Subject: servo motor for our motion catalogue

We sell motion components from a catalogue to small machine builders, university labs and shops that refit older machines. We want to add a brushless servo motor of 0.75 kW with an encoder, on a square adapter plate, ready to clamp into a machine. We expect to sell 3,000 a year.

It must give 1.8 N m continuously at 4,000 rpm in still air of 40 °C, and 5.4 N m at peak, both ways. The customer's separate drive supplies 240 V three-phase and at most 4 A continuously. It reads 2,048 lines, an index and commutation signals over RS-422. A belt may pull the shaft with 225 N, 25 mm in front of the motor's mounting face, for 20,000 hours. Dust and coolant call for IP65.

Some sizes are fixed. The motor's face follows IEC 60072, FF100: an 80 mm pilot 3 mm high, four M6 screws on a 100 mm circle, and a 14 x 30 mm shaft end with a 5 mm key. The plate is 152.4 mm square and 19 mm thick, and is held by its rim. At least 20 mm of shaft must stand in front of it. Existing cables need MIL-DTL-26482 receptacles, shell size 16, with 8 contacts for power and 26 for feedback.

Please stay under 5.5 kg and within 220 mm behind the plate's front. Unplugged, nothing may stand outside the plate's outline. Customers must be able to change the encoder without disturbing the motor's bearings or winding. Fitters reach in from the side, so they need a bright mark there that shows which way up the unit goes.

Works cost should be under €330. We have machining, sheet metal, press, winding, moulding and paint shops, and regular suppliers of castings, forgings, extrusions, powder-metal parts, springs, rubber and fasteners.

The designer's answer:

**What the shaft and the drive ask**

1.8 N m at 4,000 rpm is 754 W, so the motor drives the shaft directly. The belt's 225 N acts 36.5 mm in front of the front bearing's middle. With 113.5 mm between bearings, the front one carries 225 × 150 / 113.5 = 297 N and the rear one 72 N. Peak torque must also pass from the stator through the frame to the plate.

**Fitting the motor between four flange screws**

The M6 screws sit 50 mm from the axis and are tightened from behind. A plain 84 mm square body would cover them. A round one of 84 mm would clear them, but round a 76 mm bore it leaves a 4 mm wall, too thin for 5 mm screw channels. I take an 84 mm square with hollowed corners: the washers clear it, and the channels fit beside the hollows.

Bolted behind a full 19 mm plate, the 30 mm shaft would stand only 11 mm proud. A pocket 12.6 mm deep leaves a 6.4 mm floor and puts 23.6 mm of shaft in front. The plate is milled 6061 and also serves as heat sink. In steel it would weigh about 1.6 kg more and push the unit past 5.5 kg.

**Torque from a 50 mm stack**

The stator bore is 37.2 mm and the stack 50.4 mm long. Rated torque needs a shear in the gap of 1.8 / (2π × 0.0186² × 0.0504) = 16 kPa, reasonable for a closed motor with neodymium magnets. Ferrite has about a third of the field and would need some 100 mm more stack, which breaks the 220 mm limit.

Nine coils of 54 turns lie in 18 slots, three in series per phase. They give about 38 V between lines per 1,000 rpm, so 152 V at full speed, under the drive's 240 V. At 0.62 N m/A, rated torque takes 2.9 A and peak torque 8.7 A.

The six-pole rotor carries two rings of magnets turned 10° against each other. That is half a slot pitch, which cancels the main cogging ripple. A glass band holds the magnets and leaves a gap of 0.45 mm.

**Holding the stack when the housing grows**

The stack is shrunk in with 0.09 mm of interference. At a 70 K rise, aluminium outgrows steel by 11 × 10⁻⁶ × 76 × 70 = 0.06 mm, so 0.03 mm is left. I trust that fit with heat, not torque. A 4 mm pin in a notch takes the peak, 5.4 / 0.038 = 142 N. A second pin stands 0.5 mm before the stack's front face, so the stack can leave its shoulder by no more than that.

**Bearings, shaft and seal**

The front 6202 is locked both ways. The rear 6201 slides against an 89 N wave spring, so heat cannot jam the pair. With that preload the front bearing sees about 0.56 × 297 + 2 × 89 = 344 N. At 7.8 kN of dynamic capacity this gives (7,800 / 344)³ million turns, about 48,000 hours at 4,000 rpm.

The C45 shaft is most notched at its 14.3 mm circlip groove. Bending there is 225 × 31 / 287 = 24 MPa, and three times that at the notch, 73 MPa, is about a quarter of the 280 MPa or so that C45 endures in rotating bending. Peak torque adds only 9 MPa of shear. A 14 mm FKM lip seal sits in the pilot and, with the key out, can be replaced from the front. It slides on over a thin sleeve that covers the keyway.

**An encoder behind one lid**

A bare disc and reading head would cost less to buy, but few customers could align them in the field. I choose a closed optical unit on a 9 mm taper, held by one M4 screw and a spring tether. It sits in its own chamber in the rear cap. At full speed it gives 2,048 × 4,000 / 60 = 137 kHz against its rated 300 kHz.

Receptacles on the rear cover would tie two wired connectors to the lid that must come off. They go on top instead, with their rims 62 mm above the axis, inside the plate's 76 mm.

**Three frame pieces and how they are made**

One deep casting would hide the winding and need long cores. I split the frame into front cap, housing and rear cap, centred by spigots with O-rings and clamped by four M4 screws from the front. With their heads at the motor's rear end, the screws would be about 180 mm long; from the front, 120 mm is enough.

The cost aim decides the processes:

- **Caps:** die-cast A380. Milling the rear cap would start from over half a litre of aluminium. A die at an assumed €25,000 over 15,000 motors adds under €2 each. It asks for draft, even walls and stock on the seats.
- **Housing:** extruded 6063, because its section and screw channels are constant, then bored and milled.
- **Laminations:** stamped, at 432,000 a year.
- **Rotor cores:** sintered, one shape used twice.
- **Cover and edge strip:** laser-cut sheet; 3,000 of each do not justify a press tool.

The strip is bare metal on the black plate's left rear edge. It tapers toward the bottom, so it shows which way is up. A 2.5 mm blind hole in the same edge takes a probe.

**Leads that come apart**

Three phase leads run from the front receptacle to a keyed plug on the rear coil ends. The earth lead and two thermostat leads pass a 10 mm bushed window into the encoder's chamber. The earth lead ends under its own M4 screw. Fourteen encoder wires loop under the cover to the rear receptacle. The thermostat opens at 150 °C, and the drive must then stop the motor.

**Building and servicing it**

1. Wind and varnish the stator. Press the key pin into the housing, warm it, drop the stator in and add the second pin.
2. Build and balance the rotor, press it into the front cap's bearing and fit the circlip.
3. Fit the wired power receptacle and mate its plug at the open rear end.
4. Guide the rotor in, slide the rear cap over the earth and thermostat leads, tighten the screws and press in the seal.
5. Fit the feedback receptacle and encoder, set its angle, close the cover and bolt the motor into the plate.

For service, four M3 screws free the cover and the encoder comes out backward. Bearings and winding stay in place.

**Check against the brief**

- **1.8 N m at 4,000 rpm and 40 °C:** to be tested. I estimate 76 W of loss, a frame at 90 °C and a winding at 115 °C. Such a frame burns a hand that reaches in from the side, so the housing carries a hot-surface warning on both sides, and the manual must tell machine builders to guard it or let it cool before anyone reaches in. How hot the plate's rim gets has to be tested.
- **5.4 N m peak:** to be tested, at about 8.7 A. The brief names only the drive's continuous 4 A, so the buyer must be asked whether it can supply this peak.
- **240 V, 4 A:** the current is met by calculation, at 2.9 A. The back EMF of 152 V is 88 V below the supply, but the drop across the winding's resistance and inductance is still to be calculated.
- **Feedback signals:** met by the bought encoder, with 2,048 lines, index and six-pole commutation over RS-422.
- **225 N for 20,000 hours:** met by calculation for the bearings; the life of grease and seal is to be tested.
- **IP65:** to be tested, above all the flat cover gasket between its screws.
- **FF100 face:** met in its sizes: an 80 x 3 mm pilot, four 7 mm holes for M6 on a 100 mm circle, and a 5 mm key. The run-out of pilot and face to the shaft still needs a tolerance. The shaft is 14 mm across for its whole 30 mm and 1.5 mm beyond, and widens only between the seal's lip and the circlip. For a 15 mm seal it would have to widen inside the pilot, after 27 mm. Pilot and shaft end are finished to j6, since js6 could leave the pilot 2.5 µm under the standard's lower limit.
- **Plate and receptacles:** met, 152.4 mm square and 19 mm thick, with 8 and 26 contacts in shell size 16.
- **Shaft in front of the plate:** met, 23.6 mm against at least 20 mm.
- **Mass:** met at the specified 4.8 kg, under 5.5 kg. The pieces add up to an estimated 4.2 kg, to be weighed.
- **Length:** met, 193.9 mm to the cover's screw heads, of 220 mm allowed.
- **Inside the plate's outline:** met, 62 mm against 76 mm.
- **Encoder change:** to be tested. Bearings and winding stay untouched. A 1:10 taper grips by itself, so the hub has an M5 thread round its M4 screw. With that screw out, an M5 screw 20 mm long pushes the hub off against a 3 x 14 mm pin dropped into the shaft's tapped end. The release must still be proved, and the thread may make the encoder a dearer special order. The new unit must also be timed with direct current holding the rotor.
- **Bright mark:** met, 13 mm wide at the top and 5 mm at the bottom. The strip covers most of the left rear rim, so clamps belong on the other three sides.
- **€330:** not costed. Die casting, extrusion, sintering and laser-cut sheet serve it, but bought parts, above all encoder and receptacles, must be quoted and added to the shop's costs before release.
- **3,000 a year:** suits the chosen processes.

design.py (build123d, millimetres) builds the pieces and their assembly, and ends with product, the parts list, where each made piece names the folder of its shop programs. Its other words: bodies: what moves as one, the first standing still; joins: how the copies of a body hold; joints: a tree, each at 0 in the pose drawn; flexible: thin and springy; cables: drawn only; order: each copy with the way it comes from, and how far; show: about six seconds of the product at work; stands: false if it is held, hung or bolted down; mounted: what a wall, door or bench holds; yearly: how many are made in a year; spec: the ratings, loads, sizes and flows of such a product; drives: what moves each axis; tools: tool points with their payload; tolerances: datums, sizes and fits that matter, by piece. Part 1 of 2:

FILE: design.py
"""Brushless servo motor, 0.75 kW at 4000 rpm, with an optical encoder, on a square adapter plate.

Motor frame: z runs backward along the shaft from the mounting face, y toward the receptacles.
"""
from math import cos, radians, sin, tan

from build123d import *


FIT = 0.02  # play of what slides into a bore
LEAD = 0.5  # lead-in chamfer
EDGE = 0.3  # broken edge
PITCH = {2.5: 0.45, 3: 0.5, 4: 0.7, 6: 1}
M3_HOLE, M4_HOLE = 3.4, 4.5
STATOR_FIT, ROTOR_FIT, BEARING_FIT, KEY_FIT, RUBBER_FIT = 0.09, 0.05, 0.01, 0.03, 0.3  # interferences
BOND = 0.03  # play of a bonded seat
CENTRING = 0.025  # zone for the axes of spigots, their bores and the bearing seats
STOCK = 0.4  # on the machined faces of die castings

# Mounting face: IEC 60072 flange FF100, shaft end 14 x 30, key to DIN 6885
PILOT_D, PILOT_H = 80, 3
BOLT_CIRCLE, BOLT = 100, 6
FLANGE, FLANGE_T, FLANGE_R, BOLT_HOLE = 89, 8, 6, 7
SHAFT_D, SHAFT_OUT = 14, 30
PILOT_BAND, SHAFT_BAND = [-0.007, 0.012], [-0.003, 0.008]  # both j6
KEY_W, KEYWAY_DEPTH, KEYWAY_ANGLE = 5, 3, 188
KEY_L, KEYWAY_L = 20, 25

# Adapter plate
PLATE, PLATE_T = 152.4, 19
POCKET, POCKET_R, PLATE_FLOOR = 92, 7, 6.4
PLATE_BORE = PILOT_D + 0.04  # F7, round the standard pilot
PLATE_BACK = PLATE_T - PLATE_FLOOR
PROBE_D, PROBE_Y, PROBE_Z = 2.5, -22.5, 6.5
PROBE_DEPTH = 10

# Edge strip
STRIP_T, STRIP_H, STRIP_TOE, STRIP_CORNER_R = 1.5, 13, 5, 1
STRIP_TOP, STRIP_KNEE, STRIP_BOTTOM = 74, -10, -58
STRIP_NOTCH_L, STRIP_NOTCH_H = 6, 3.2
STRIP_FOOT, STRIP_SCREW_IN, STRIP_SCREW_Y = 14, 9, (-48, 5, 58)

# Body
BODY, FLAT, HOLLOW_R, CORNER_R = 84, 54, 7, 0.5
HOUSING_FRONT = FLANGE_T
HOUSING_BACK, CAP_BACK = 114.5, 182
GROOVE_AT, GROOVE_W = (-21, -15.5, 15.5, 21), 1.8
PAD, PAD_TOP, POWER_Z, SIGNAL_Z = 35, 48, 95, 151
PORT_D = 25  # opening under a receptacle
TIE_R, TIE_ANGLE, TIE_SINK_D = 43.2, 31.5, 8
TIE, TIE_HOLE, TIE_CHANNEL, TIE_SINK, TIE_L, TIE_THREAD, TIE_ROLLED = 4, M4_HOLE, 5, 4.5, 120, 11.5, 20
DOWEL_D, DOWEL_L, DOWEL_DEPTH, DOWEL_HOLE, DOWEL_ANGLE = 3, 10, 6, 3.3, 238.5
REAR_BORE, SPIGOT_L, SPIGOT_WALL = 74, 5.5, 2.8
CORD, GLAND_W, GLAND_DEPTH, GLAND_AT = 1.5, 2, 1.2, 1.5  # O-ring grooves
COVER_T, COVER_INSET, COVER_SCREW_R = 3, 0.7, 36.3  # flush with the cap's drafted end
COVER_GASKET_T, COVER_GASKET_SET = 1, 0.8  # free and squeezed
LABEL_L, LABEL_W, LABEL_R, FILM = 50, 32, 2, 0.25
WARNING_W, WARNING_H = 30, 26  # a triangle between the housing's grooves

# Front cap and bearings
SEAL_D, SEAL_SUNK = 30, 0.5
SEAL_W = 7
FRONT_BEARING, REAR_BEARING = (15, 35, 11), (12, 32, 10)  # 6202, 6201
FRONT_BEARING_Z, REAR_BEARING_Z = 6, 120
FRONT_SEAT_D = FRONT_BEARING[1] + FIT  # the outer ring is bonded in, hard on its shoulder
SEAL_FLOOR = SEAL_SUNK - PILOT_H + SEAL_W
FRONT_BEARING_END = FRONT_BEARING_Z + FRONT_BEARING[2]
REAR_BEARING_END = REAR_BEARING_Z + REAR_BEARING[2]
NECK_D, BOSS_D, BOSS_END = 24, 41, 21
BORE_RING_D, BORE_RING_W, BORE_RING_T = 37, 1.6, 1.5  # groove to DIN 472
CLIP_D, CLIP_W, CLIP_T = 14.3, 1.1, 1  # groove to DIN 471
BORE_RING, SHAFT_CLIP, CLIP_EYE_ANGLE = (3.4, 5.4, 2.5), (2.2, 3.6, 1.7), 18  # width, lug, eye
DRAFT, CORE_DRAFT = 1.5, 2.5
RIBS, RIB_T, RIB_TOP, RIB_LEDGE = 8, 2.5, 11, 0.7
CAP_FLOOR, CAST_FILLET, POCKET_FILLET = 0.5, 1, 1.8

# Rear cap
REAR_SEAT_D = REAR_BEARING[1] + FIT  # the outer ring slides as the shaft warms
WAVES, WAVE_GAP, WAVE_T, WAVE_W, WAVE_SUNK = 3, 2, 0.41, 3.4, 0.2
WAVE_SEAT = REAR_BEARING_END + WAVE_GAP
BODY_DRAFT, CAP_CORNER_R, PAD_R = 0.6, 1.3, 1  # the casting's outside
WEB_Z, WEB_T, WEB_HOLE, REAR_BOSS_D, REAR_BOSS_END = REAR_BEARING_Z, 3, 22, 38, 135
WEB_BACK = WEB_Z + WEB_T
CHAMBER, CHAMBER_ARM, CHAMBER_R, CHAMBER_TIE_R = 76, 45, 3, 7  # the encoder's chamber follows the outside, so the wall is even
PORT_R = 9  # corners of the cast opening under the receptacle
LEDGE_Z, LEDGE_W, LEDGE_CORE_D, LEDGE_THREAD = 136, 8, 4.8, 8  # three ledges carry the tether and the earth lug
BUSH_D, BUSH_BORE, BUSH_LIP, BUSH_R, BUSH_ANGLE = 10, 4, 1, 27, 150  # the window passes earth lug and thermostat plug
EARTH_ANGLE, EARTH_SCREW = 270, 4
PEG_ANGLE, PEG_R, PEG_D, PEG_L, PEG_ROOT, PEG_BARB, PEG_SLIT = 115, 29, 3.3, 5, 2, 0.3, 1
LUG_D, LUG_HOLE, LUG_T, LUG_L, LUG_W, LUG_BARREL_Z, LUG_TURN = 8, 4.3, 0.8, 12, 3, 1.8, EARTH_ANGLE - 105

# Stator: 18 slots, 6 poles, 9 coils of 54 turns in star: 38 V per 1000 rpm, 0.62 N m/A when warm
STATOR_D, STATOR_BORE, SHEET, SHEETS, STACK_Z = 76, 37.2, 0.35, 144, 39
STACK = SHEET * SHEETS
STACK_PLAY = 0.5  # before the stop pin: the stack is built to its height within one sheet
STACK_MID, STACK_END = STACK_Z + STACK / 2, STACK_Z + STACK
SLOTS, TOOTH_W, SLOT_OPEN, SLOT_IN, SLOT_OUT, SLOT_R = 18, 3.6, 2, 19.7, 31.5, 3.05
SLOT_ANGLE = 360 / SLOTS
WELDS, WELD_R = 6, 1.5  # grooves for the stack's seams
PIN_D, PIN_L, PIN_PLAY, KEY_PIN_ANGLE, STOP_PIN_ANGLE = 4, 6, 0.1, 270, 180  # one pin keys the stack, one stands before its front face
NOTCH_W, NOTCH_FLOOR, NOTCH_R = PIN_D + PIN_PLAY, BODY / 2 - PIN_L - 2 * PIN_PLAY, 0.3
CUFF, WEDGE_CENTRE, WEDGE_END, COIL_IN = 2.5, 21, 24, 19.8  # the wedge's legs lap the liner by 3.3
COILS, COIL_SPAN, COIL_H, BUNDLE = SLOTS // 2, 3 * SLOT_ANGLE, 15, 6
INNER_LANE, OUTER_LANE = (20.4, 26.6), (27.1, 33.6)  # radii between which the coil ends run
CROSSING = 2.5 * SLOT_ANGLE
SEPARATOR_L, SEPARATOR_H, CROSSING_H = 6.5, 6, 10.5
LACING_D, LACING_H, LACING_R = 0.6, 7.4, 1.8
THERMOSTAT, SPLICE, FITTING_R = (6, 12, 3.6), (4, 10, 3.6), 28
THERMOSTAT_R, SLEEVE_T, SLEEVE_LAP = 1.2, 0.5, 6

# Rotor
POLES, MAGNET_RINGS, SKEW = 6, 2, SLOT_ANGLE / 2
CORE_D, CORE_BORE, MAGNET_T, MAGNET_L, MAGNET_ARC, BAND_T = 30, 20, 3, 25, 52, 0.15
MAGNET_PLAY, CORE_PLAY, PUNCH_LAND = 0.2, 0.05, 0.2  # at each end of a magnet; in the core's bonded bore
CORE_L = MAGNET_L + 2 * MAGNET_PLAY
CORE_Z = STACK_MID - MAGNET_RINGS * CORE_L / 2
NIB_W, NIB_H = 1.8, 0.8
TAB_W, TAB_H, TAB_GROOVE_W, TAB_GROOVE_DEPTH = 2.8, 1.2, 3, 1.5
RING_D, RING_T = 34, 4
COLLAR_D, COLLAR_T, FRONT_SHOULDER_D, REAR_SHOULDER_D = 24, 4, 19.5, 16.5
JOURNAL_Z, SHAFT_END = 1.5, 148  # the shaft widens for its bearing behind the seal's track to DIN 3760

# Encoder: a closed size 18 unit whose hub takes a 9 mm 1:10 taper. Heights are from the ledge that its tether is screwed to.
TAPER_D, TAPER, HUB_SCREW = 9, 0.1, 4
ENCODER_D, ENCODER_Z, ENCODER_TOP, ENCODER_GAP, ACCESS_D = 50, 2.8, 26.8, 0.1, 9
HUB_D, HUB_FRONT, HUB_FLOOR, HUB_WEB, HUB_END, HUB_SINK_D = 14, 1, 13, 16, 21, 8
HUB_JACK = 5  # thread in the hub's web, which the hub screw passes freely
TETHER_T, TETHER_EAR_R, TETHER_EAR_W, TETHER_SLOT_W, TETHER_SLOT_ARC = 0.3, 30.5, 7, 3.2, 16
TETHER_BORE, TETHER_D, TETHER_WING_W, TETHER_KNEE = 20, 33, 8, (18, 26)
ACCESS_CAP_D, ACCESS_CAP_T, ACCESS_CAP_L = 11, 1, 3

# Keyed sockets inside the motor: length, width, height
HEADER, POWER_SOCKET, THERMOSTAT_SOCKET = (16, 5, 6), (14, 6, 9), (7, 5, 8)
HEADER_Y, HEADER_WAYS, HEADER_PITCH, THERMOSTAT_PITCH = 15, 7, 2, 2.5
SOCKET_WALL, SOCKET_REACH, SOCKET_KEY, PLUG_OUT, PLUG_HEAD = 0.6, 4.5, 2, 2.5, 2

# Receptacles: MIL-DTL-26482 series I, shell size 16
SHELL_FLANGE, SHELL_FLANGE_T, SHELL_HOLES, SHELL_D, SHELL_H, SHELL_BORE = 31, 2, 24.6, 25.4, 13.4, 22.8
STUD_D, STUD_OUT, STUD_DOWN, STUD_ANGLES = 2.2, 1.7, 2.8, (90, 200, 340)
SHELL_HOLE, SHELL_KEY_W, SHELL_KEYWAYS = 3, 1.4, (21, 49, 159, 235, 305)
POWER_PIN, SIGNAL_PIN = (1.6, 12), (1, 11)  # diameter, height of the tip
POWER_PINS = [(-3.5, -2.6), (0, -6.5), (3.5, -2.6), (0, 2), (-6.7, 1.3), (6.7, 1.3), (-2.6, 5.6), (2.6, 5.6)]
SIGNAL_RINGS = [(8.2, 15), (5, 8), (1.8, 3)]
BACK_D, BACK_L, INSERT_D, INSERT_TOP, CUP_L = 24.1, 6, 20, 3, 2.5
GASKET_T, GASKET_SET = 0.8, 0.65  # free and squeezed
SHELL_Y = PAD_TOP + GASKET_SET

# Heads of ISO 4762, ISO 7380 and ISO 7045 screws: diameter, height, rounding, socket
CAP_HEADS = {2.5: (4.5, 2.5, 0.25, 2), 4: (7, 4, 0.4, 3), 6: (10, 6, 0.6, 5)}
BUTTON_HEADS = {3: (5.7, 1.65, 1.3, 2)}
PAN_HEADS = {4: (8, 3.1, 1.6, 2.5)}
SOCKET_DEPTH = 0.55  # of the head's height
# Washers: outside, bore, thickness; lock washers are drawn as plain rings, pressed flat
FLANGE_WASHER, EAR_WASHER, LOCK_WASHER, EARTH_WASHER = (10.8, 6.5, 1.8), (7, 3.2, 0.5), (5.1, 2.6, 0.6), (8, 4.3, 0.5)

POSE = Location(Plane((0, 0, PLATE / 2), x_dir=(-1, 0, 0), z_dir=(0, 1, 0)))
UP = (Align.CENTER, Align.CENTER, Align.MIN)
DOWN = (Align.CENTER, Align.CENTER, Align.MAX)


def polar(r, angle):
    return r * cos(radians(angle)), r * sin(radians(angle))


def circle_of(r, count, start=0):
    return [polar(r, start + k * 360 / count) for k in range(count)]


BOLTS = circle_of(BOLT_CIRCLE / 2, 4, 45)
TIES = circle_of(TIE_R, 4, TIE_ANGLE)
COVER_SCREWS = circle_of(COVER_SCREW_R, 4, 45)
DOWEL = polar(TIE_R, DOWEL_ANGLE)
BUSH = polar(BUSH_R, BUSH_ANGLE)
EARTH = polar(TETHER_EAR_R, EARTH_ANGLE)
PEG = polar(PEG_R, PEG_ANGLE)
STRIP_SCREWS = [(PLATE / 2 - STRIP_SCREW_IN, y) for y in STRIP_SCREW_Y]
SHELL_SCREWS = [(x * SHELL_HOLES / 2, y * SHELL_HOLES / 2) for x, y in ((1, 1), (-1, 1), (-1, -1), (1, -1))]
SIGNAL_PINS = [p for r, count in SIGNAL_RINGS for p in circle_of(r, count, 90)]
TETHER_EARS = circle_of(TETHER_EAR_R, 2)
LEDGE_ANGLES = (0, 180, EARTH_ANGLE)
WELD_PLACES = circle_of(STATOR_D / 2 + WELD_R / 3, WELDS, SLOT_ANGLE / 2)
KEY_PIN, STOP_PIN = (KEY_PIN_ANGLE, STACK_MID), (STOP_PIN_ANGLE, STACK_Z - PIN_D / 2 - STACK_PLAY)
HEADER_PINS = [((k - (HEADER_WAYS - 1) / 2) * HEADER_PITCH, HEADER_Y + row * HEADER_PITCH / 2) for k in range(HEADER_WAYS) for row in (1, -1)]

# Blind threads: size, depth of the thread
STRIP_TAP, SHELL_TAP, COVER_TAP, TIE_TAP, HUB_TAP = (3, 6.5), (2.5, 6), (3, 8), (TIE, TIE_THREAD), (HUB_SCREW, 10)
EAR_SCREW = 3


# ---------------------------------------------------------------- sketches and features that pieces share

def half_section(points):
    """The (radius, z) outline of a round piece."""
    with BuildSketch(Plane.XZ) as sketch:
        Polygon(*points, align=None)
    return sketch.sketch


def body_outline(grow=0.0, corner=CORNER_R):
    """The square with hollowed corners that rear cap, housing and cover share."""
    with BuildSketch() as sketch:
        Rectangle(BODY + 2 * grow, BODY + 2 * grow)
        with GridLocations(FLAT + BODY, FLAT + BODY, 2, 2):
            RectangleRounded(BODY - 2 * grow, BODY - 2 * grow, HOLLOW_R - grow, mode=Mode.SUBTRACT)
        corners = [v for v in sketch.vertices() if max(abs(v.X), abs(v.Y)) > BODY / 2 + grow - 0.01]
        fillet(corners, corner + abs(grow))
    return sketch.sketch


def grooved_outline():
    """The housing's section, with four grooves on each face; on top the pad's rib takes the place of two."""
    with BuildSketch() as sketch:
        add(body_outline())
        with PolarLocations(BODY / 2, 4), Locations([(0, offset) for offset in GROOVE_AT]):
            Circle(GROOVE_W / 2, mode=Mode.SUBTRACT)
        Rectangle(PAD, BODY / 2, align=(Align.CENTER, Align.MIN))
    return sketch.sketch


def drill_depth(size, depth):
    """Full-diameter depth of the tap drill under a blind thread."""
    return depth + 3 * PITCH[size]


def drilled(d, depth):
    """A blind hole with a 140 degree point, going down from z = 0."""
    with BuildPart() as hole:
        revolve(half_section([(0, 0), (d / 2, 0), (d / 2, -depth), (0, -depth - d / 2 / tan(radians(70)))]), Axis.Z)
    return hole.part


def tapped(size, depth):
    """A blind thread over its drilled hole, going down from z = 0."""
    with BuildPart() as hole:
        add(drilled(size - PITCH[size], drill_depth(size, depth)))
        Cylinder(size / 2, depth, align=DOWN)
    return hole.part


def facing_back(z):
    return Plane.XY.offset(z)


def on_front(z, places):
    """Locations on a face that looks toward the shaft end."""
    return [Location((x, y, z), (180, 0, 0)) for x, y in places]


def on_back(z, places):
    return [Location((x, y, z)) for x, y in places]


def pad_plane(z, y=PAD_TOP):
    return Plane((0, y, z), x_dir=(-1, 0, 0), z_dir=(0, 1, 0))


def on_flat(angle, z):
    """A location in the middle of one of the body's flats, looking outward."""
    return Rot(0, 0, angle) * Location((BODY / 2, 0, z), (0, 90, 0))


def spigot(bore, face, way):
    """Outline of a spigot with its O-ring groove, from the joint face to its tip."""
    r, root = (bore - FIT) / 2, bore / 2 - GLAND_DEPTH
    steps = [(r, 0), (r, GLAND_AT), (root, GLAND_AT), (root, GLAND_AT + GLAND_W), (r, GLAND_AT + GLAND_W), (r, SPIGOT_L - LEAD), (r - LEAD, SPIGOT_L)]
    return [(radius, face + way * along) for radius, along in steps]


def mouth(d, z, way):
    """The 27 degree lead-in of a bore that an O-ring enters."""
    return [(d / 2 + LEAD, z), (d / 2, z + way * 2 * LEAD)]


def tube(outer, inner, length):
    with BuildPart() as ring:
        Cylinder(outer / 2, length, align=UP)
        Cylinder(inner / 2, length, align=UP, mode=Mode.SUBTRACT)
    return ring.part


# ---------------------------------------------------------------- plate and frame

def make_adapter_plate():
    with BuildPart() as plate:
        with Locations((0, 0, -PLATE_FLOOR)):
            Box(PLATE, PLATE, PLATE_T, align=UP)
        with BuildSketch():
            RectangleRounded(POCKET, POCKET, POCKET_R)
        extrude(amount=PLATE_BACK, mode=Mode.SUBTRACT)
        Cylinder(PLATE_BORE / 2, PLATE_FLOOR, align=DOWN, mode=Mode.SUBTRACT)
        levels = plate.edges().filter_by(Plane.XY).group_by(Axis.Z)
        bore_mouth = [e for e in levels[1] if e.geom_type == GeomType.CIRCLE and e.is_closed]
        chamfer([*levels[0], *bore_mouth, *levels[-1]], LEAD)
        with Locations(BOLTS):
            Cylinder(BOLT / 2, PLATE_FLOOR, align=DOWN, mode=Mode.SUBTRACT)
        with Locations(on_back(PLATE_BACK, STRIP_SCREWS)):
            add(tapped(*STRIP_TAP), mode=Mode.SUBTRACT)
        with Locations(Location((PLATE / 2, PROBE_Y, PROBE_Z), (0, 90, 0))):
            add(drilled(PROBE_D, PROBE_DEPTH), mode=Mode.SUBTRACT)
    return plate.part


def make_edge_strip():
    """An angle: the foot lies on z = 0, the bright leg stands at x = 0. Bend radius one thickness."""
    with BuildPart() as strip:
        with BuildSketch(Plane.XZ.offset(-STRIP_TOP)) as angle:
            Polygon((0, 0), (0, STRIP_H), (-STRIP_T, STRIP_H), (-STRIP_T, STRIP_T), (-STRIP_FOOT, STRIP_T), (-STRIP_FOOT, 0), align=None)
            fillet(angle.vertices().sort_by_distance((-STRIP_T, STRIP_T))[0], STRIP_T)
            fillet(angle.vertices().sort_by_distance((0, 0))[0], 2 * STRIP_T)
        extrude(amount=STRIP_TOP - STRIP_BOTTOM, dir=(0, -1, 0))
        with BuildSketch(Plane.YZ):
            Polygon((STRIP_BOTTOM, STRIP_TOE), (STRIP_KNEE, STRIP_H), (STRIP_BOTTOM, STRIP_H), align=None)
            with Locations((STRIP_TOP, 0)):
                Rectangle(STRIP_NOTCH_L, STRIP_NOTCH_H, align=(Align.MAX, Align.MIN))
        extrude(amount=STRIP_FOOT, both=True, mode=Mode.SUBTRACT)
        fillet(strip.edges().filter_by(Axis.X).group_by(Axis.Y)[-1], STRIP_CORNER_R)
        with Locations([(-STRIP_SCREW_IN, y) for y in STRIP_SCREW_Y]):
            Hole(M3_HOLE / 2)
    return strip.part


FRONT_SPIGOT = spigot(STATOR_D, HOUSING_FRONT, 1)
FRONT_SPIGOT_END = HOUSING_FRONT + SPIGOT_L
SEAL_SEAT = [(SEAL_D / 2 + EDGE, -PILOT_H), (SEAL_D / 2, EDGE - PILOT_H), (SEAL_D / 2, SEAL_FLOOR), (NECK_D / 2, SEAL_FLOOR)]
FRONT_SEAT = [(FRONT_SEAT_D / 2 + LEAD, BOSS_END), (FRONT_SEAT_D / 2, BOSS_END - LEAD), (FRONT_SEAT_D / 2, FRONT_BEARING_Z), (NECK_D / 2, FRONT_BEARING_Z)]
PILOT = [(PILOT_D / 2 - EDGE, -PILOT_H), (PILOT_D / 2, EDGE - PILOT_H), (PILOT_D / 2, 0)]


def front_cap_room():
    """What the die's core leaves open: pockets between the ribs that tie the bearing's boss to the spigot."""
    slope = tan(radians(CORE_DRAFT))
    outer = lambda z: STATOR_D / 2 - SPIGOT_WALL - slope * (FRONT_SPIGOT_END - z)
    inner = lambda z: BOSS_D / 2 + slope * (BOSS_END - z)
    top = BOSS_END + 2
    with BuildPart() as room:
        with BuildSketch(facing_back(RIB_TOP)) as pockets:
            Circle(outer(RIB_TOP) - RIB_LEDGE)
            Circle(inner(RIB_TOP) + RIB_LEDGE, mode=Mode.SUBTRACT)
            with PolarLocations(0, RIBS):
                Rectangle(STATOR_D, RIB_T, align=(Align.MIN, Align.CENTER), mode=Mode.SUBTRACT)
            fillet(pockets.vertices(), POCKET_FILLET)
        extrude(amount=CAP_FLOOR - RIB_TOP, taper=CORE_DRAFT)
        fillet(room.edges().group_by(Axis.Z)[0], CAST_FILLET)
        with BuildSketch(Plane.XZ) as ring:
            Polygon((inner(RIB_TOP), RIB_TOP), (outer(RIB_TOP), RIB_TOP), (outer(top), top), (inner(top), top), align=None)
            fillet(ring.vertices().group_by(Axis.Y)[0], LEAD)
        revolve(axis=Axis.Z)
    return room.part


def front_cap_outside(stock=0.0):
    """The flange with its draft; stock thickens it on both faces."""
    slope = tan(radians(DRAFT))
    with BuildPart() as outside:
        with BuildSketch(facing_back(-stock)):
            RectangleRounded(FLANGE + 2 * slope * stock, FLANGE + 2 * slope * stock, FLANGE_R + slope * stock)
        extrude(amount=FLANGE_T + 2 * stock, taper=DRAFT)
    return outside.part


def make_front_cap():
    with BuildPart() as cap:
        add(front_cap_outside())
        revolve(half_section([(0, -PILOT_H), *PILOT, (0, 0)]), Axis.Z)
        revolve(half_section([(0, HOUSING_FRONT), *FRONT_SPIGOT, (0, FRONT_SPIGOT_END)]), Axis.Z)
        Cylinder(BOSS_D / 2 + 1, BOSS_END, align=UP)
        add(front_cap_room(), mode=Mode.SUBTRACT)
        revolve(half_section([(0, -PILOT_H), *SEAL_SEAT, *FRONT_SEAT[::-1], (0, BOSS_END)]), Axis.Z, mode=Mode.SUBTRACT)
        with Locations((0, 0, FRONT_BEARING_END)):
            Cylinder(BORE_RING_D / 2, BORE_RING_W, align=UP, mode=Mode.SUBTRACT)
        with Locations(BOLTS):
            Hole(BOLT_HOLE / 2)
        with Locations(DOWEL):
            Hole(DOWEL_D / 2)
        with Locations(on_front(-PILOT_H, TIES)):
            CounterBoreHole(TIE_HOLE / 2, TIE_SINK_D / 2, PILOT_H + TIE_SINK)
    return cap.part


HOUSING_BORE = [*mouth(STATOR_D, HOUSING_FRONT, 1), (STATOR_D / 2, STACK_END), (REAR_BORE / 2, STACK_END), *mouth(REAR_BORE, HOUSING_BACK, -1)[::-1]]


def make_housing():
    with BuildPart() as housing:
        with BuildSketch(facing_back(HOUSING_FRONT)):
            add(grooved_outline())
            with Locations(TIES):
                Circle(TIE_CHANNEL / 2, mode=Mode.SUBTRACT)
        extrude(amount=HOUSING_BACK - HOUSING_FRONT)
        with BuildSketch(pad_plane(POWER_Z)):
            Rectangle(PAD, PAD)
        extrude(amount=BODY / 2 - PAD_TOP)
        revolve(half_section([(0, HOUSING_FRONT), *HOUSING_BORE, (0, HOUSING_BACK)]), Axis.Z, mode=Mode.SUBTRACT)
        with Locations(pad_plane(POWER_Z)):
            Cylinder(PORT_D / 2, PAD_TOP / 2, align=DOWN, mode=Mode.SUBTRACT)
            with Locations(SHELL_SCREWS):
                add(tapped(*SHELL_TAP), mode=Mode.SUBTRACT)
        with Locations(on_front(HOUSING_FRONT, [DOWEL]) + on_back(HOUSING_BACK, [DOWEL])):
            add(drilled(DOWEL_HOLE, DOWEL_DEPTH), mode=Mode.SUBTRACT)
        with Locations(on_flat(*KEY_PIN), on_flat(*STOP_PIN)):
            Cylinder(PIN_D / 2, PIN_L, align=DOWN, mode=Mode.SUBTRACT)
    return housing.part


REAR_SPIGOT = spigot(REAR_BORE, HOUSING_BACK, -1)
REAR_SPIGOT_END = HOUSING_BACK - SPIGOT_L
CREEP_RING_Z = REAR_BEARING_Z + REAR_BEARING[2] / 2  # an O-ring keeps the sliding bearing from creeping round
REAR_SEAT = [(REAR_SEAT_D / 2 + LEAD, REAR_BEARING_Z), (REAR_SEAT_D / 2, REAR_BEARING_Z + LEAD), (REAR_SEAT_D / 2, WAVE_SEAT), (WEB_HOLE / 2, WAVE_SEAT)]


def rear_cap_outside(stock=0.0):
    """The body with its draft, and the pad that a slide forms; stock thickens both ends and the pad."""
    with BuildPart() as outside:
        with BuildSketch(facing_back(HOUSING_BACK - stock)):
            add(body_outline(tan(radians(BODY_DRAFT)) * stock, CAP_CORNER_R))
        extrude(amount=CAP_BACK - HOUSING_BACK + 2 * stock, taper=BODY_DRAFT)
        with BuildSketch(pad_plane(SIGNAL_Z, BODY / 2 - 1)):
            RectangleRounded(PAD + 2 * EDGE, PAD + 2 * EDGE, PAD_R + EDGE)
        extrude(amount=PAD_TOP + stock - BODY / 2 + 1, taper=CORE_DRAFT)
        flat = outside.faces().sort_by_distance((FLAT / 2 - 2 * CAP_CORNER_R, BODY / 2, SIGNAL_Z))[0]
        fillet(flat.inner_wires()[0].edges(), CAST_FILLET)
    return outside.part


def rear_cap_room():
    """What the front core leaves open: room for the leads and the power plug, and a hole up each ledge."""
    r, slope = REAR_BORE / 2 - SPIGOT_WALL, tan(radians(CORE_DRAFT))
    front, depth = REAR_SPIGOT_END - 1, LEDGE_Z - LEDGE_THREAD - WEB_Z
    with BuildPart() as room:
        with BuildSketch(Plane.XZ) as dish:
            Polygon((0, front), (r + slope, front), (r - slope * (WEB_Z - REAR_SPIGOT_END), WEB_Z), (0, WEB_Z), align=None)
            fillet(dish.vertices().sort_by_distance((r, WEB_Z))[0], 0.8 * CAST_FILLET)
        revolve(axis=Axis.Z)
        with Locations(on_back(WEB_Z, [*TETHER_EARS, EARTH])):
            Cone(LEDGE_CORE_D / 2, LEDGE_CORE_D / 2 - slope * depth, depth, align=UP)
    return room.part


def chamber_outline():
    """At the rear face: a cross, with more metal in the corners that take the tie screws."""
    with BuildSketch() as sketch:
        Rectangle(CHAMBER, CHAMBER_ARM)
        Rectangle(CHAMBER_ARM, CHAMBER)
        at_ties = [sketch.vertices().sort_by_distance(tie)[0] for tie in TIES]
        others = [v for v in sketch.vertices() if v not in at_ties]
        fillet(at_ties, CHAMBER_TIE_R)
        fillet([sketch.vertices().sort_by_distance(v)[0] for v in others], CHAMBER_R)
    return sketch.sketch


def ledge():
    """A rib along +x from the wall, standing on the web."""
    with BuildPart() as rib:
        with BuildSketch(facing_back(LEDGE_Z)):
            SlotCenterPoint((BODY / 2, 0), (TETHER_EAR_R, 0), LEDGE_W)
        extrude(amount=WEB_BACK - LEDGE_Z)
        draft(rib.faces().sort_by(Axis.Z)[1:-1], facing_back(LEDGE_Z), CORE_DRAFT)
    return rib.part


def encoder_chamber():
    """What the rear core leaves open round the bearing's boss and the ledges."""
    rib, slope = ledge(), tan(radians(CORE_DRAFT))
    with BuildPart() as chamber:
        with BuildSketch(facing_back(WEB_BACK)):
            add(chamber_outline())
        extrude(amount=CAP_BACK + 1 - WEB_BACK)
        draft(chamber.faces().sort_by(Axis.Z)[1:-1], facing_back(CAP_BACK), -DRAFT)
        with Locations((0, 0, WEB_BACK)):
            Cone(REAR_BOSS_D / 2 + slope * (REAR_BOSS_END - WEB_BACK), REAR_BOSS_D / 2, REAR_BOSS_END - WEB_BACK, align=UP, mode=Mode.SUBTRACT)
        with Locations([Rot(0, 0, angle) for angle in LEDGE_ANGLES]):
            add(rib, mode=Mode.SUBTRACT)
        at_walls = chamber.edges().filter_by(lambda e: e.bounding_box().max.Z < LEDGE_Z + 0.1 and min(Vector(v.X, v.Y).length for v in e.vertices()) > CHAMBER / 2 - 2)
        fillet([*chamber.edges().group_by(Axis.Z)[0], *at_walls], 0.8 * CAST_FILLET)
    return chamber.part


def signal_port():
    """The slide's core, from above the pad into the chamber."""
    with BuildPart() as port:
        with BuildSketch(pad_plane(SIGNAL_Z, PAD_TOP + STOCK)):
            RectangleRounded(PORT_D, PORT_D, PORT_R)
        extrude(amount=-PAD_TOP / 3, taper=CORE_DRAFT)
    return port.part


def make_rear_cap():
    with BuildPart() as cap:
        add(rear_cap_outside())
        revolve(half_section([(0, HOUSING_BACK), *REAR_SPIGOT, (0, REAR_SPIGOT_END)]), Axis.Z)
        for room in (rear_cap_room(), encoder_chamber(), signal_port()):
            add(room, mode=Mode.SUBTRACT)
        revolve(half_section([(0, REAR_BEARING_Z), *REAR_SEAT, (WEB_HOLE / 2, REAR_BOSS_END), (0, REAR_BOSS_END)]), Axis.Z, mode=Mode.SUBTRACT)
        with Locations((0, 0, CREEP_RING_Z)):
            Cylinder(REAR_BEARING[1] / 2 + GLAND_DEPTH, GLAND_W, mode=Mode.SUBTRACT)
        with Locations(pad_plane(SIGNAL_Z)), Locations(SHELL_SCREWS):
            add(tapped(*SHELL_TAP), mode=Mode.SUBTRACT)
        for places, hole in ((on_front(HOUSING_BACK, TIES), tapped(*TIE_TAP)), (on_front(HOUSING_BACK, [DOWEL]), drilled(DOWEL_D, DOWEL_DEPTH + 1)),
                             (on_back(CAP_BACK, COVER_SCREWS), tapped(*COVER_TAP))):
            with Locations(places):
                add(hole, mode=Mode.SUBTRACT)
        for places, d, top in ((TETHER_EARS, EAR_SCREW, LEDGE_Z), ([EARTH], EARTH_SCREW, LEDGE_Z), ([PEG], PEG_D, WEB_BACK), ([BUSH], BUSH_D, WEB_BACK)):
            with Locations(on_back(top, places)):
                Cylinder(d / 2, top - WEB_Z, align=DOWN, mode=Mode.SUBTRACT)
    return cap.part


def cover_outline():
    with BuildSketch() as sketch:
        add(body_outline(-COVER_INSET))
        with Locations(COVER_SCREWS):
            Circle(M3_HOLE / 2, mode=Mode.SUBTRACT)
    return sketch.sketch


def make_cover():
    """A flat plate: nothing but its screws holds it."""
    with BuildPart() as cover:
        extrude(cover_outline(), COVER_T)
    return cover.part


def make_cover_gasket():
    with BuildPart() as gasket:
        with BuildSketch():
            add(cover_outline())
            add(chamber_outline(), mode=Mode.SUBTRACT)
        extrude(amount=COVER_GASKET_T)
    return gasket.part


def make_rating_label():
    with BuildPart() as label:
        with BuildSketch():
            RectangleRounded(LABEL_L, LABEL_W, LABEL_R)
        extrude(amount=FILM)
    return label.part


def make_warning_label():
    with BuildPart() as label:
        with BuildSketch() as triangle:
            Polygon((-WARNING_W / 2, -WARNING_H / 2), (WARNING_W / 2, -WARNING_H / 2), (0, WARNING_H / 2), align=None)
            fillet(triangle.vertices(), LABEL_R)
        extrude(amount=FILM)
    return label.part


# ---------------------------------------------------------------- stator

def slot_half(x, inset=0.0):
    """Half the width of a slot between parallel teeth, x from the axis."""
    half = radians(SLOT_ANGLE / 2)
    return x * tan(half) - (TOOTH_W / 2 + inset) / cos(half)


def trapezoid(x0, x1, half0, half1, r0, r1):
    with BuildSketch() as sketch:
        Polygon((x0, -half0), (x1, -half1), (x1, half1), (x0, half0), align=None)
        fillet(sketch.vertices().group_by(Axis.X)[-1], r1)
        if r0:
            fillet(sketch.vertices().group_by(Axis.X)[0], r0)
    return sketch.sketch


def slot_outline(start, inset=0.0):
    end = SLOT_OUT - inset
    return trapezoid(start, end, slot_half(start, inset), slot_half(end, inset), 0, SLOT_R - inset)


def nose_radius(inset):
    return slot_half(WEDGE_CENTRE, inset) * cos(radians(SLOT_ANGLE / 2))


def wedge_outline(inset):
    """A round nose toward the bore, with flanks that follow the teeth."""
    r = nose_radius(inset)
    x, y = polar(r, 90 + SLOT_ANGLE / 2)
    with BuildSketch() as sketch:
        with BuildLine():
            nose = ThreePointArc((WEDGE_CENTRE + x, y), (WEDGE_CENTRE - r, 0), (WEDGE_CENTRE + x, -y))
            Polyline(nose @ 1, (WEDGE_END, -slot_half(WEDGE_END, inset)), (WEDGE_END, slot_half(WEDGE_END, inset)), nose @ 0)
        make_face()
    return sketch.sketch


def coil_side():
    """The bundle's section: it lies between the wedge's legs and on the liner at the slot's bottom."""
    end = SLOT_OUT - FILM
    legs, bottom = slot_half(WEDGE_END, 2 * FILM), slot_half(end, FILM)
    return trapezoid(COIL_IN, end, legs - (bottom - legs) * (WEDGE_END - COIL_IN) / (end - WEDGE_END), bottom, 1, SLOT_R - FILM - 0.05)


def make_stator_lamination():
    with BuildPart() as lamination:
        with BuildSketch():
            Circle((STATOR_D + STATOR_FIT) / 2)
            Circle(STATOR_BORE / 2, mode=Mode.SUBTRACT)
            with PolarLocations(0, SLOTS):
                add(slot_outline(SLOT_IN), mode=Mode.SUBTRACT)
            with PolarLocations(SLOT_IN, SLOTS):
                Rectangle(2 * SLOT_OPEN, SLOT_OPEN, mode=Mode.SUBTRACT)
            with Locations(WELD_PLACES):
                Circle(WELD_R, mode=Mode.SUBTRACT)
            with PolarLocations(NOTCH_FLOOR, 1, KEY_PIN_ANGLE):
                RectangleRounded(PIN_L, NOTCH_W, NOTCH_R, align=(Align.MIN, Align.CENTER), mode=Mode.SUBTRACT)
        extrude(amount=SHEET)
    return lamination.part


def make_slot_liner():
    """Its legs run right up under the tooth tips."""
    with BuildPart() as liner:
        with BuildSketch():
            add(slot_outline(SLOT_IN))
            add(slot_outline(SLOT_IN - FILM, FILM), mode=Mode.SUBTRACT)
        extrude(amount=STACK + 2 * CUFF)
    return liner.part


def make_slot_wedge():
    """A U of film that closes the slot from inside the liner."""
    with BuildPart() as wedge:
        with BuildSketch():
            add(wedge_outline(FILM))
            add(wedge_outline(2 * FILM), mode=Mode.SUBTRACT)
        extrude(amount=STACK + 2 * CUFF)
    return wedge.part


def coil_end():
    """One coil end: it leaves its slot toward the bore, passes over the next coil and comes down from outside."""
    side = coil_side()
    half, crest = BUNDLE / 2, COIL_H - BUNDLE / 2
    middle = tuple((a + b) / 2 for a, b in zip(INNER_LANE, OUTER_LANE))
    # angle round the axis, height, lean, inner and outer radius, half thickness inside and outside, corner radius
    rows = [(0.4, 4.3, 10, 20.3, 29, 1.8, 3.1, 1), (2, 6.2, 28, 20.4, 27, 2.3, half, 1.6), (5.5, 8.5, 47, *INNER_LANE, 2.8, half, 2),
            (10, 10.3, 64, *INNER_LANE, half, half, 2), (15.5, 11.4, 78, *INNER_LANE, half, half, 2), (21.5, 11.9, 87, 20.6, 26.8, half, half, 2),
            (COIL_SPAN / 2, crest, 90, *middle, half, half, 2),
            (38.5, 11.9, 93, 26.9, 33.4, half, half, 2), (44.5, 11.4, 102, *OUTER_LANE, half, half, 2), (50, 10.3, 116, *OUTER_LANE, half, half, 2),
            (54.5, 8.5, 133, *OUTER_LANE, 2.8, half, 2), (58, 6.2, 152, 26, 33.3, 2.4, half, 1.6), (59.6, 4.3, 170, 23, 32, 1.9, 3.2, 1)]
    place = lambda angle, height, lean: Rot(0, 0, angle) * Pos(0, 0, height) * Rot(-lean, 0, 0)
    sections = [place(0, CUFF, 0) * side, *(place(*row[:3]) * trapezoid(*row[3:7], row[7], max(row[7], 1.5)) for row in rows), place(COIL_SPAN, CUFF, 180) * side]
    with BuildPart() as end:
        loft(sections)
    return end.part


def make_coil():
    """The bundle of one coil, as it lies in two slots; z = 0 is the middle of the stack."""
    with BuildPart() as coil:
        with BuildSketch():
            with Locations(Rot(0, 0, 0), Rot(0, 0, COIL_SPAN)):
                add(coil_side())
        extrude(amount=STACK / 2 + CUFF, both=True)
        end = Pos(0, 0, STACK / 2) * coil_end()
        add([end, end.mirror(Plane.XY)])
    return coil.part


def make_phase_separator():
    with BuildPart() as separator:
        Box(SEPARATOR_H, SEPARATOR_L, FILM, align=UP)
    return separator.part


def make_lacing():
    """A turn of cord round two coil ends where they cross."""
    with BuildPart() as lacing:
        with BuildSketch():
            RectangleRounded(OUTER_LANE[1] - INNER_LANE[0] + 2 * LACING_D, LACING_H + 2 * LACING_D, LACING_R + LACING_D)
            RectangleRounded(OUTER_LANE[1] - INNER_LANE[0], LACING_H, LACING_R, mode=Mode.SUBTRACT)
        extrude(amount=LACING_D, both=True)
    return lacing.part


def make_thermostat():
    with BuildPart() as thermostat:
        Box(*THERMOSTAT)
        fillet(thermostat.edges().filter_by(Axis.Y), THERMOSTAT_R)
    return thermostat.part


def make_thermostat_sleeve():
    """The second insulation between the winding and the feedback circuit; it overhangs the thermostat at both ends."""
    width, length, height = THERMOSTAT
    with BuildPart() as sleeve:
        with BuildSketch(Plane.XZ):
            RectangleRounded(width + 2 * SLEEVE_T, height + 2 * SLEEVE_T, THERMOSTAT_R + SLEEVE_T)
            RectangleRounded(width, height, THERMOSTAT_R, mode=Mode.SUBTRACT)
        extrude(amount=length / 2 + SLEEVE_LAP, both=True)
    return sleeve.part


def make_star_splice():
    with BuildPart() as splice:
        Box(*SPLICE, align=UP)
        fillet(splice.edges().filter_by(Axis.Y), 1.5)
    return splice.part


# ---------------------------------------------------------------- rotor

CORE_START, CORE_END = CORE_Z - RING_T, CORE_Z + MAGNET_RINGS * CORE_L + RING_T
JOURNAL_END = REAR_BEARING_END + 1


def step_up(d, z, way, size=LEAD):
    """The chamfered start of a diameter at z."""
    return [(d / 2 - size, z), (d / 2, z + way * size)]


def on_taper(z):
    return (TAPER_D - TAPER * (z - LEDGE_Z - HUB_FRONT)) / 2, z


SHAFT_FRONT = [*step_up(SHAFT_D, -SHAFT_OUT, 1), (SHAFT_D / 2, JOURNAL_Z), ((FRONT_BEARING[0] + BEARING_FIT) / 2, JOURNAL_Z + 1),
               ((FRONT_BEARING[0] + BEARING_FIT) / 2, FRONT_BEARING_END), *step_up(FRONT_SHOULDER_D, FRONT_BEARING_END, 1, EDGE),
               (FRONT_SHOULDER_D / 2, CORE_START - COLLAR_T), *step_up(COLLAR_D, CORE_START - COLLAR_T, 1, EDGE)]
SHAFT_TAPER = [(on_taper(SHAFT_END)[0] - EDGE, SHAFT_END), on_taper(SHAFT_END - EDGE), on_taper(JOURNAL_END)]
SHAFT_REAR = [*SHAFT_TAPER, *step_up(REAR_BEARING[0] + BEARING_FIT, JOURNAL_END, -1),
              ((REAR_BEARING[0] + BEARING_FIT) / 2, REAR_BEARING_Z), *step_up(REAR_SHOULDER_D, REAR_BEARING_Z, -1, EDGE),
              (REAR_SHOULDER_D / 2, CORE_END + 1), *step_up(CORE_BORE + ROTOR_FIT, CORE_END + 1, -1), ((CORE_BORE + ROTOR_FIT) / 2, CORE_START),
              *step_up(COLLAR_D, CORE_START, -1, EDGE)]
KEYWAY_END, KEYWAY_W = KEYWAY_L - SHAFT_OUT, KEY_W - KEY_FIT  # P9
TAB_GROOVE_START, TAB_GROOVE_FLOOR = CORE_Z - TAB_GROOVE_W, CORE_BORE / 2 - TAB_GROOVE_DEPTH
CENTRE_D = 4.6  # the 60 degree centre round the tapped end


def make_shaft():
    """The keyway and the groove for the cores' tabs look along +x."""
    with BuildPart() as shaft:
        revolve(half_section([(0, -SHAFT_OUT), *SHAFT_FRONT, *SHAFT_REAR[::-1], (0, SHAFT_END)]), Axis.Z)
        with Locations((0, 0, FRONT_BEARING_Z - CLIP_W)):
            add(tube(COLLAR_D, CLIP_D, CLIP_W), mode=Mode.SUBTRACT)
        with BuildSketch(Plane.YZ.offset(SHAFT_D / 2 - KEYWAY_DEPTH)):
            with Locations((0, -SHAFT_OUT)):
                SlotOverall(2 * KEYWAY_L, KEYWAY_W, rotation=90)
        extrude(amount=KEYWAY_DEPTH, mode=Mode.SUBTRACT)
        with BuildSketch(Plane.YZ.offset(TAB_GROOVE_FLOOR)):
            with Locations((0, CORE_END)):
                SlotOverall(2 * (CORE_END - TAB_GROOVE_START), TAB_GROOVE_W, rotation=90)
        extrude(amount=2 * TAB_GROOVE_DEPTH, mode=Mode.SUBTRACT)
        with Locations((0, 0, SHAFT_END)):
            add(tapped(*HUB_TAP), mode=Mode.SUBTRACT)
            Cone(0, CENTRE_D / 2, CENTRE_D / 2 / tan(radians(30)), align=DOWN, mode=Mode.SUBTRACT)
    return shaft.part


CORE_SEAT_D = CORE_BORE + ROTOR_FIT + CORE_PLAY


def core_outline():
    with BuildSketch() as sketch:
        Circle(CORE_D / 2)
        with PolarLocations(CORE_D / 2, POLES, SKEW / 2):
            RectangleRounded(2 * NIB_H, NIB_W, EDGE)
    return sketch.sketch


def core_opening():
    with BuildSketch() as sketch:
        Circle(CORE_SEAT_D / 2)
        with Locations((CORE_BORE / 2, 0)):
            RectangleRounded(2 * TAB_H, TAB_W, EDGE, mode=Mode.SUBTRACT)
    return sketch.sketch


def make_rotor_core():
    """Six nibs space the magnets. A tab keys it to the shaft, half the skew from a nib, so a core turned over is skewed."""
    r = CORE_SEAT_D / 2 + PUNCH_LAND
    with BuildPart() as core:
        with BuildSketch():
            add(core_outline())
            add(core_opening(), mode=Mode.SUBTRACT)
        extrude(amount=CORE_L)
        with Locations(on_front(0, [(0, 0)]) + on_back(CORE_L, [(0, 0)])):
            Cone(r, r + EDGE, EDGE, align=DOWN, mode=Mode.SUBTRACT)
    return core.part


def make_balance_ring():
    with BuildPart() as ring:
        add(tube(RING_D, CORE_BORE, RING_T))
        chamfer(ring.edges().filter_by(GeomType.CIRCLE), LEAD)
    return ring.part


def make_magnet():
    with BuildPart() as magnet:
        with BuildSketch(Plane.XZ):
            with Locations((CORE_D / 2 + BOND, 0)):
                Rectangle(MAGNET_T - BOND, MAGNET_L, align=Align.MIN)
        revolve(axis=Axis.Z, revolution_arc=MAGNET_ARC)
    return magnet.part


def make_magnet_band():
    return tube(CORE_D + 2 * (MAGNET_T + BAND_T), CORE_D + 2 * (MAGNET_T + BOND), MAGNET_RINGS * CORE_L - 2 * MAGNET_PLAY)


def make_key():
    with BuildPart() as key:
        with BuildSketch():
            SlotOverall(KEY_L, KEY_W)
        extrude(amount=KEY_W)
    return key.part


# ---------------------------------------------------------------- plugs and encoder

def shroud(length, width, height):
    """A socket's housing, with a slot for the plug's key."""
    with BuildPart() as socket:
        Box(length, width, height, align=UP)
        with Locations((0, 0, height)):
            Box(length - 2 * SOCKET_WALL, width - 2 * SOCKET_WALL, SOCKET_REACH, align=DOWN, mode=Mode.SUBTRACT)
            with Locations((0, width / 2)):
                Box(SOCKET_KEY, SOCKET_KEY, SOCKET_REACH, align=DOWN, mode=Mode.SUBTRACT)
    return socket.part


def make_plug(length, width, height):
    """The plug for the socket of these sizes, about the socket's origin. Its latch is left out"""
    with BuildPart() as plug:
        with Locations((0, 0, height + PLUG_OUT)):
            Box(length, width, PLUG_HEAD, align=DOWN)
            Box(length - 2 * SOCKET_WALL, width - 2 * SOCKET_WALL, SOCKET_REACH + PLUG_OUT, align=DOWN)
            with Locations((0, width / 2 - SOCKET_WALL)):
                Box(SOCKET_KEY - 0.2, 2 * SOCKET_WALL, SOCKET_REACH + PLUG_OUT, align=DOWN)
        chamfer(plug.edges().group_by(Axis.Z)[0], EDGE)
    return plug.part


def make_power_socket():
    return shroud(*POWER_SOCKET)


def make_thermostat_socket():
    """It stands on a split peg that roots in a channel of its foot. Each leg's barb has the hole's radius, and snaps behind the web."""
    r = PEG_D / 2
    with BuildPart() as holder:
        add(shroud(*THERMOSTAT_SOCKET))
        Box(PEG_D + PEG_SLIT, 2 * PEG_D, PEG_ROOT, align=UP, mode=Mode.SUBTRACT)
        with Locations((PEG_BARB, 0, -WEB_T), (-PEG_BARB, 0, -WEB_T)):
            Cone(r - 2 * PEG_BARB, r, PEG_L - WEB_T, align=DOWN)
        with Locations((0, 0, PEG_ROOT)):
            Cylinder(r, PEG_ROOT + WEB_T, align=DOWN)
            Box(PEG_SLIT, 2 * PEG_D, PEG_ROOT + PEG_L, align=DOWN, mode=Mode.SUBTRACT)
    return holder.part

def make_encoder_body():
    """The closed case round bearings, disc, optics and board, with the harness's socket and a hole for the driver on its back."""
    room, over_hub = HUB_D / 2 + ENCODER_GAP, HUB_END + ENCODER_GAP
    with BuildPart() as body:
        revolve(half_section([(room, ENCODER_Z), *step_up(ENCODER_D, ENCODER_Z, 1), *step_up(ENCODER_D, ENCODER_TOP, -1, 2 * LEAD)[::-1],
                              (ACCESS_D / 2, ENCODER_TOP), (ACCESS_D / 2, over_hub), (room, over_hub)]), Axis.Z)
        with Locations((0, HEADER_Y, ENCODER_TOP)):
            add(shroud(*HEADER))
    return body.part


def make_encoder_hub():
    """One screw from behind draws it onto the taper, at whatever angle it is set to. A larger one in the web's thread pushes it off."""
    taper = [(TAPER_D / 2 + EDGE, HUB_FRONT), *((on_taper(LEDGE_Z + z)[0], z) for z in (HUB_FRONT + EDGE, HUB_FLOOR))]
    with BuildPart() as hub:
        revolve(half_section([*taper, (HUB_JACK / 2, HUB_FLOOR), (HUB_JACK / 2, HUB_WEB), (HUB_SINK_D / 2, HUB_WEB), (HUB_SINK_D / 2, HUB_END),
                              (HUB_D / 2, HUB_END), (HUB_D / 2, HUB_FRONT)]), Axis.Z)
    return hub.part


def make_encoder_tether():
    """Two cranked wings of spring strip: stiff in turning, soft along the shaft. Their slots trim the commutation angle."""
    high, tip = ENCODER_Z - TETHER_T, TETHER_EAR_R + TETHER_EAR_W
    underside = [(TETHER_BORE / 2, high), (TETHER_KNEE[0], high), (TETHER_KNEE[1], 0), (tip, 0)]
    with BuildPart() as tether:
        with BuildSketch():
            Circle(TETHER_D / 2)
            Rectangle(2 * TETHER_EAR_R, TETHER_WING_W)
            for side in (0, 180):
                for arc, width, mode in ((TETHER_SLOT_ARC + 2, TETHER_EAR_W, Mode.ADD), (TETHER_SLOT_ARC, TETHER_SLOT_W, Mode.SUBTRACT)):
                    SlotArc(Edge.make_circle(TETHER_EAR_R, start_angle=side - arc / 2, end_angle=side + arc / 2), width, mode=mode)
        extrude(amount=ENCODER_Z)
        revolve(half_section([*underside, *((r, z + TETHER_T) for r, z in reversed(underside))]), Axis.Z, mode=Mode.INTERSECT)
    return tether.part


def make_access_cap():
    with BuildPart() as cap:
        Cylinder(ACCESS_CAP_D / 2, ACCESS_CAP_T, align=UP)
        Cylinder((ACCESS_D + RUBBER_FIT) / 2, ACCESS_CAP_L, align=DOWN)
        chamfer(cap.edges().sort_by(Axis.Z)[0], LEAD)
    return cap.part


# ---------------------------------------------------------------- receptacles, seals and standard parts

def shell_flange(opening):
    with BuildSketch() as sketch:
        RectangleRounded(SHELL_FLANGE, SHELL_FLANGE, (SHELL_FLANGE - SHELL_HOLES) / 2)
        Circle(opening / 2, mode=Mode.SUBTRACT)
        with Locations(SHELL_SCREWS):
            Circle(SHELL_HOLE / 2, mode=Mode.SUBTRACT)
    return sketch.sketch


def make_shell():
    with BuildPart() as shell:
        extrude(shell_flange(INSERT_D), SHELL_FLANGE_T)
        revolve(half_section([(INSERT_D / 2, -BACK_L), (BACK_D / 2, -BACK_L), (BACK_D / 2, 0), (SHELL_D / 2, 0), (SHELL_D / 2, SHELL_H - EDGE), (SHELL_D / 2 - EDGE, SHELL_H),
                              (SHELL_BORE / 2, SHELL_H), (SHELL_BORE / 2, INSERT_TOP), (INSERT_D / 2, INSERT_TOP)]), Axis.Z)
        with Locations([Rot(0, 0, a) * Pos(SHELL_BORE / 2, 0, INSERT_TOP) for a in SHELL_KEYWAYS]):
            Box(SHELL_KEY_W, SHELL_KEY_W, SHELL_H, align=UP, mode=Mode.SUBTRACT)
        with Locations([Rot(0, 0, a) * Pos(SHELL_D / 2 + STUD_OUT, 0, SHELL_H - STUD_DOWN) * Rot(0, 90, 0) for a in STUD_ANGLES]):
            Cylinder(STUD_D / 2, STUD_OUT + EDGE, align=DOWN)
    return shell.part


def make_insert(pins, d):
    with BuildPart() as insert:
        with BuildSketch(facing_back(-BACK_L)):
            Circle(INSERT_D / 2)
            with Locations(pins):
                Circle(d / 2, mode=Mode.SUBTRACT)
        extrude(amount=BACK_L + INSERT_TOP)
    return insert.part


def make_pin(d, top):
    """A contact with its solder cup."""
    with BuildPart() as pin:
        with Locations((0, 0, -BACK_L)):
            Cylinder(d / 2, BACK_L + top, align=UP)
            fillet(pin.edges().sort_by(Axis.Z)[-1], 0.45 * d)
            Cylinder(0.8 * d, CUP_L, align=DOWN)
    return pin.part


def make_gasket():
    with BuildPart() as gasket:
        extrude(shell_flange(SHELL_D), GASKET_T)
    return gasket.part


def make_shaft_seal():
    """Rubber over a steel case; the lip rises toward the front, z = 0."""
    r, lip = (SEAL_D + RUBBER_FIT) / 2, SHAFT_D / 2 - RUBBER_FIT
    with BuildPart() as seal:
        revolve(half_section([(r, 0.3), (r, SEAL_W), (lip + 1.5, SEAL_W), (lip + 1.5, 4.5), (lip, 3), (lip, 2), (lip + 0.4, 0.6), (lip + 1.2, 0.6), (lip + 1.6, 0.2),
                              (r - 2.4, 0.2), (r - 2, 0.8), (r - 2.4, 5.5), (r - 0.8, 5.5), (r - 0.8, 0), (r - 0.3, 0)]), Axis.Z)
    return seal.part


def make_o_ring(bore):
    with BuildPart() as ring:
        Torus((bore + CORD) / 2, CORD / 2)
    return ring.part


def make_bearing_ring(size, outer):
    bore, d, width = size
    split = bore + 0.32 * (d - bore)
    with BuildPart() as ring:
        add(tube(d, split + 0.2, width) if outer else tube(split, bore, width))
        chamfer([e for e in ring.edges().filter_by(GeomType.CIRCLE) if abs(2 * e.radius - (d if outer else bore)) < 0.01], EDGE)
    return ring.part


def make_circlip(groove, side, thickness, width, lug, hole):
    """A retaining ring with two lugs: for a shaft if side is 1, for a bore if -1."""
    r, eyes = groove / 2, groove / 2 + side * 0.55 * lug
    with BuildPart() as clip:
        with BuildSketch():
            Circle(max(r, r + side * width))
            Circle(min(r, r + side * width), mode=Mode.SUBTRACT)
            with Locations(polar(eyes, CLIP_EYE_ANGLE), polar(eyes, -CLIP_EYE_ANGLE)):
                Circle(0.45 * lug)
                Circle(hole / 2, mode=Mode.SUBTRACT)
            with Locations((r, 0)):
                Rectangle(2 * lug, 2 * (eyes * sin(radians(CLIP_EYE_ANGLE)) - 0.4 * lug), mode=Mode.SUBTRACT)
        extrude(amount=thickness)
    return clip.part


def make_wave_washer():
    # Free it stands 3.8 high and gives 52 N/mm; it is drawn squeezed, its crests just into the bearing
    rise, steps = (WAVE_GAP + WAVE_SUNK - WAVE_T) / 2, 12
    with BuildSketch(Plane.XZ) as strip:
        with Locations((REAR_BEARING[1] / 2 - EDGE, 0)):
            Rectangle(WAVE_W, WAVE_T, align=(Align.MAX, Align.MIN))
    with BuildPart() as washer:
        for wave in range(WAVES):
            loft([Rot(0, 0, 360 / WAVES * (wave + k / steps)) * Pos(0, 0, rise * (1 - cos(radians(360 * k / steps)))) * strip.sketch for k in range(steps + 1)], ruled=True)
    return washer.part


def make_lead_bush():
    """Its slit, to go round the leads once they are through the window, is left out."""
    with BuildPart() as bush:
        add(tube(BUSH_D + RUBBER_FIT, BUSH_BORE, WEB_T))
        with Locations((0, 0, WEB_T)):
            add(tube(BUSH_D + 2 * BUSH_LIP, BUSH_BORE, BUSH_LIP))
    return bush.part


def make_earth_lug():
    with BuildPart() as lug:
        with BuildSketch():
            Circle(LUG_D / 2)
            Rectangle(LUG_L, LUG_W, align=(Align.MIN, Align.CENTER))
            Circle(LUG_HOLE / 2, mode=Mode.SUBTRACT)
        extrude(amount=LUG_T)
        with Locations(Location((LUG_L, 0, LUG_BARREL_Z), (0, 90, 0))):
            Cylinder(LUG_BARREL_Z - 0.1, LUG_L / 2, align=DOWN)
    return lug.part


def make_dowel(d, length):
    with BuildPart() as dowel:
        Cylinder(d / 2, length, align=UP)
        chamfer(dowel.edges().filter_by(GeomType.CIRCLE), EDGE)
    return dowel.part


def make_screw(heads, size, length):
    d, height, rounding, socket = heads[size]
    with BuildPart() as screw:
        Cylinder(d / 2, height, align=UP)
        fillet(screw.edges().sort_by(Axis.Z)[-1], rounding)
        Cylinder(size / 2, length, align=DOWN)
        chamfer(screw.edges().sort_by(Axis.Z)[0], size / 10)
        with BuildSketch(facing_back(height)):
            if heads is PAN_HEADS:
                Rectangle(1.6 * socket, socket / 3)
                Rectangle(socket / 3, 1.6 * socket)
            else:
                RegularPolygon(socket / 2, 6, major_radius=False)
        extrude(amount=-SOCKET_DEPTH * height, mode=Mode.SUBTRACT)
    return screw.part


def make_tie_screw():
    """A socket screw, longer than ISO 4762 lists for its size."""
    return make_screw(CAP_HEADS, TIE, TIE_L)


# ---------------------------------------------------------------- places

def at(z, place=(0, 0), turn=0):
    return POSE * Location((*place, z), (0, 0, turn))


def flipped(z, place=(0, 0), turn=0):
    return at(z, place, turn) * Rot(180, 0, 0)


def on_pad(z, place=(0, 0), up=0):
    return POSE * Location(pad_plane(z, SHELL_Y + up)) * Pos(*place)


SLOT_ANGLES = [k * SLOT_ANGLE for k in range(SLOTS)]
COIL_ANGLES = SLOT_ANGLES[::2]
COIL_TOP = STACK_END + COIL_H
COIL_R = (INNER_LANE[0] + OUTER_LANE[1]) / 2
CROSSINGS = [(angle + CROSSING, face, way) for face, way in ((STACK_Z, -1), (STACK_END, 1)) for angle in COIL_ANGLES]
SOCKET_ANGLE, THERMOSTAT_ANGLE, STAR_ANGLE = (COIL_ANGLES[coil] + COIL_SPAN / 2 for coil in (0, 4, 7))
THERMOSTAT_Z = COIL_TOP + SLEEVE_T + THERMOSTAT[2] / 2
MAGNET_ANGLES = [KEYWAY_ANGLE + side * SKEW / 2 + (k + 0.5) * 360 / POLES for side in (1, -1) for k in range(POLES)]
GLAND_MID = GLAND_AT + GLAND_W / 2
SPIGOT_LANDS = GLAND_AT / 2, SPIGOT_L - 2 * LEAD
LABEL_Z, COVER_Z = (HOUSING_BACK + CAP_BACK) / 2, CAP_BACK + COVER_GASKET_SET
ON_THERMOSTAT = at(THERMOSTAT_Z, polar(FITTING_R, THERMOSTAT_ANGLE), THERMOSTAT_ANGLE)
ON_POWER_SOCKET = Location((*polar(FITTING_R, SOCKET_ANGLE), COIL_TOP), (0, 0, SOCKET_ANGLE - 90))
ON_THERMOSTAT_SOCKET = Location((*PEG, WEB_BACK), (0, 0, PEG_ANGLE - 90))
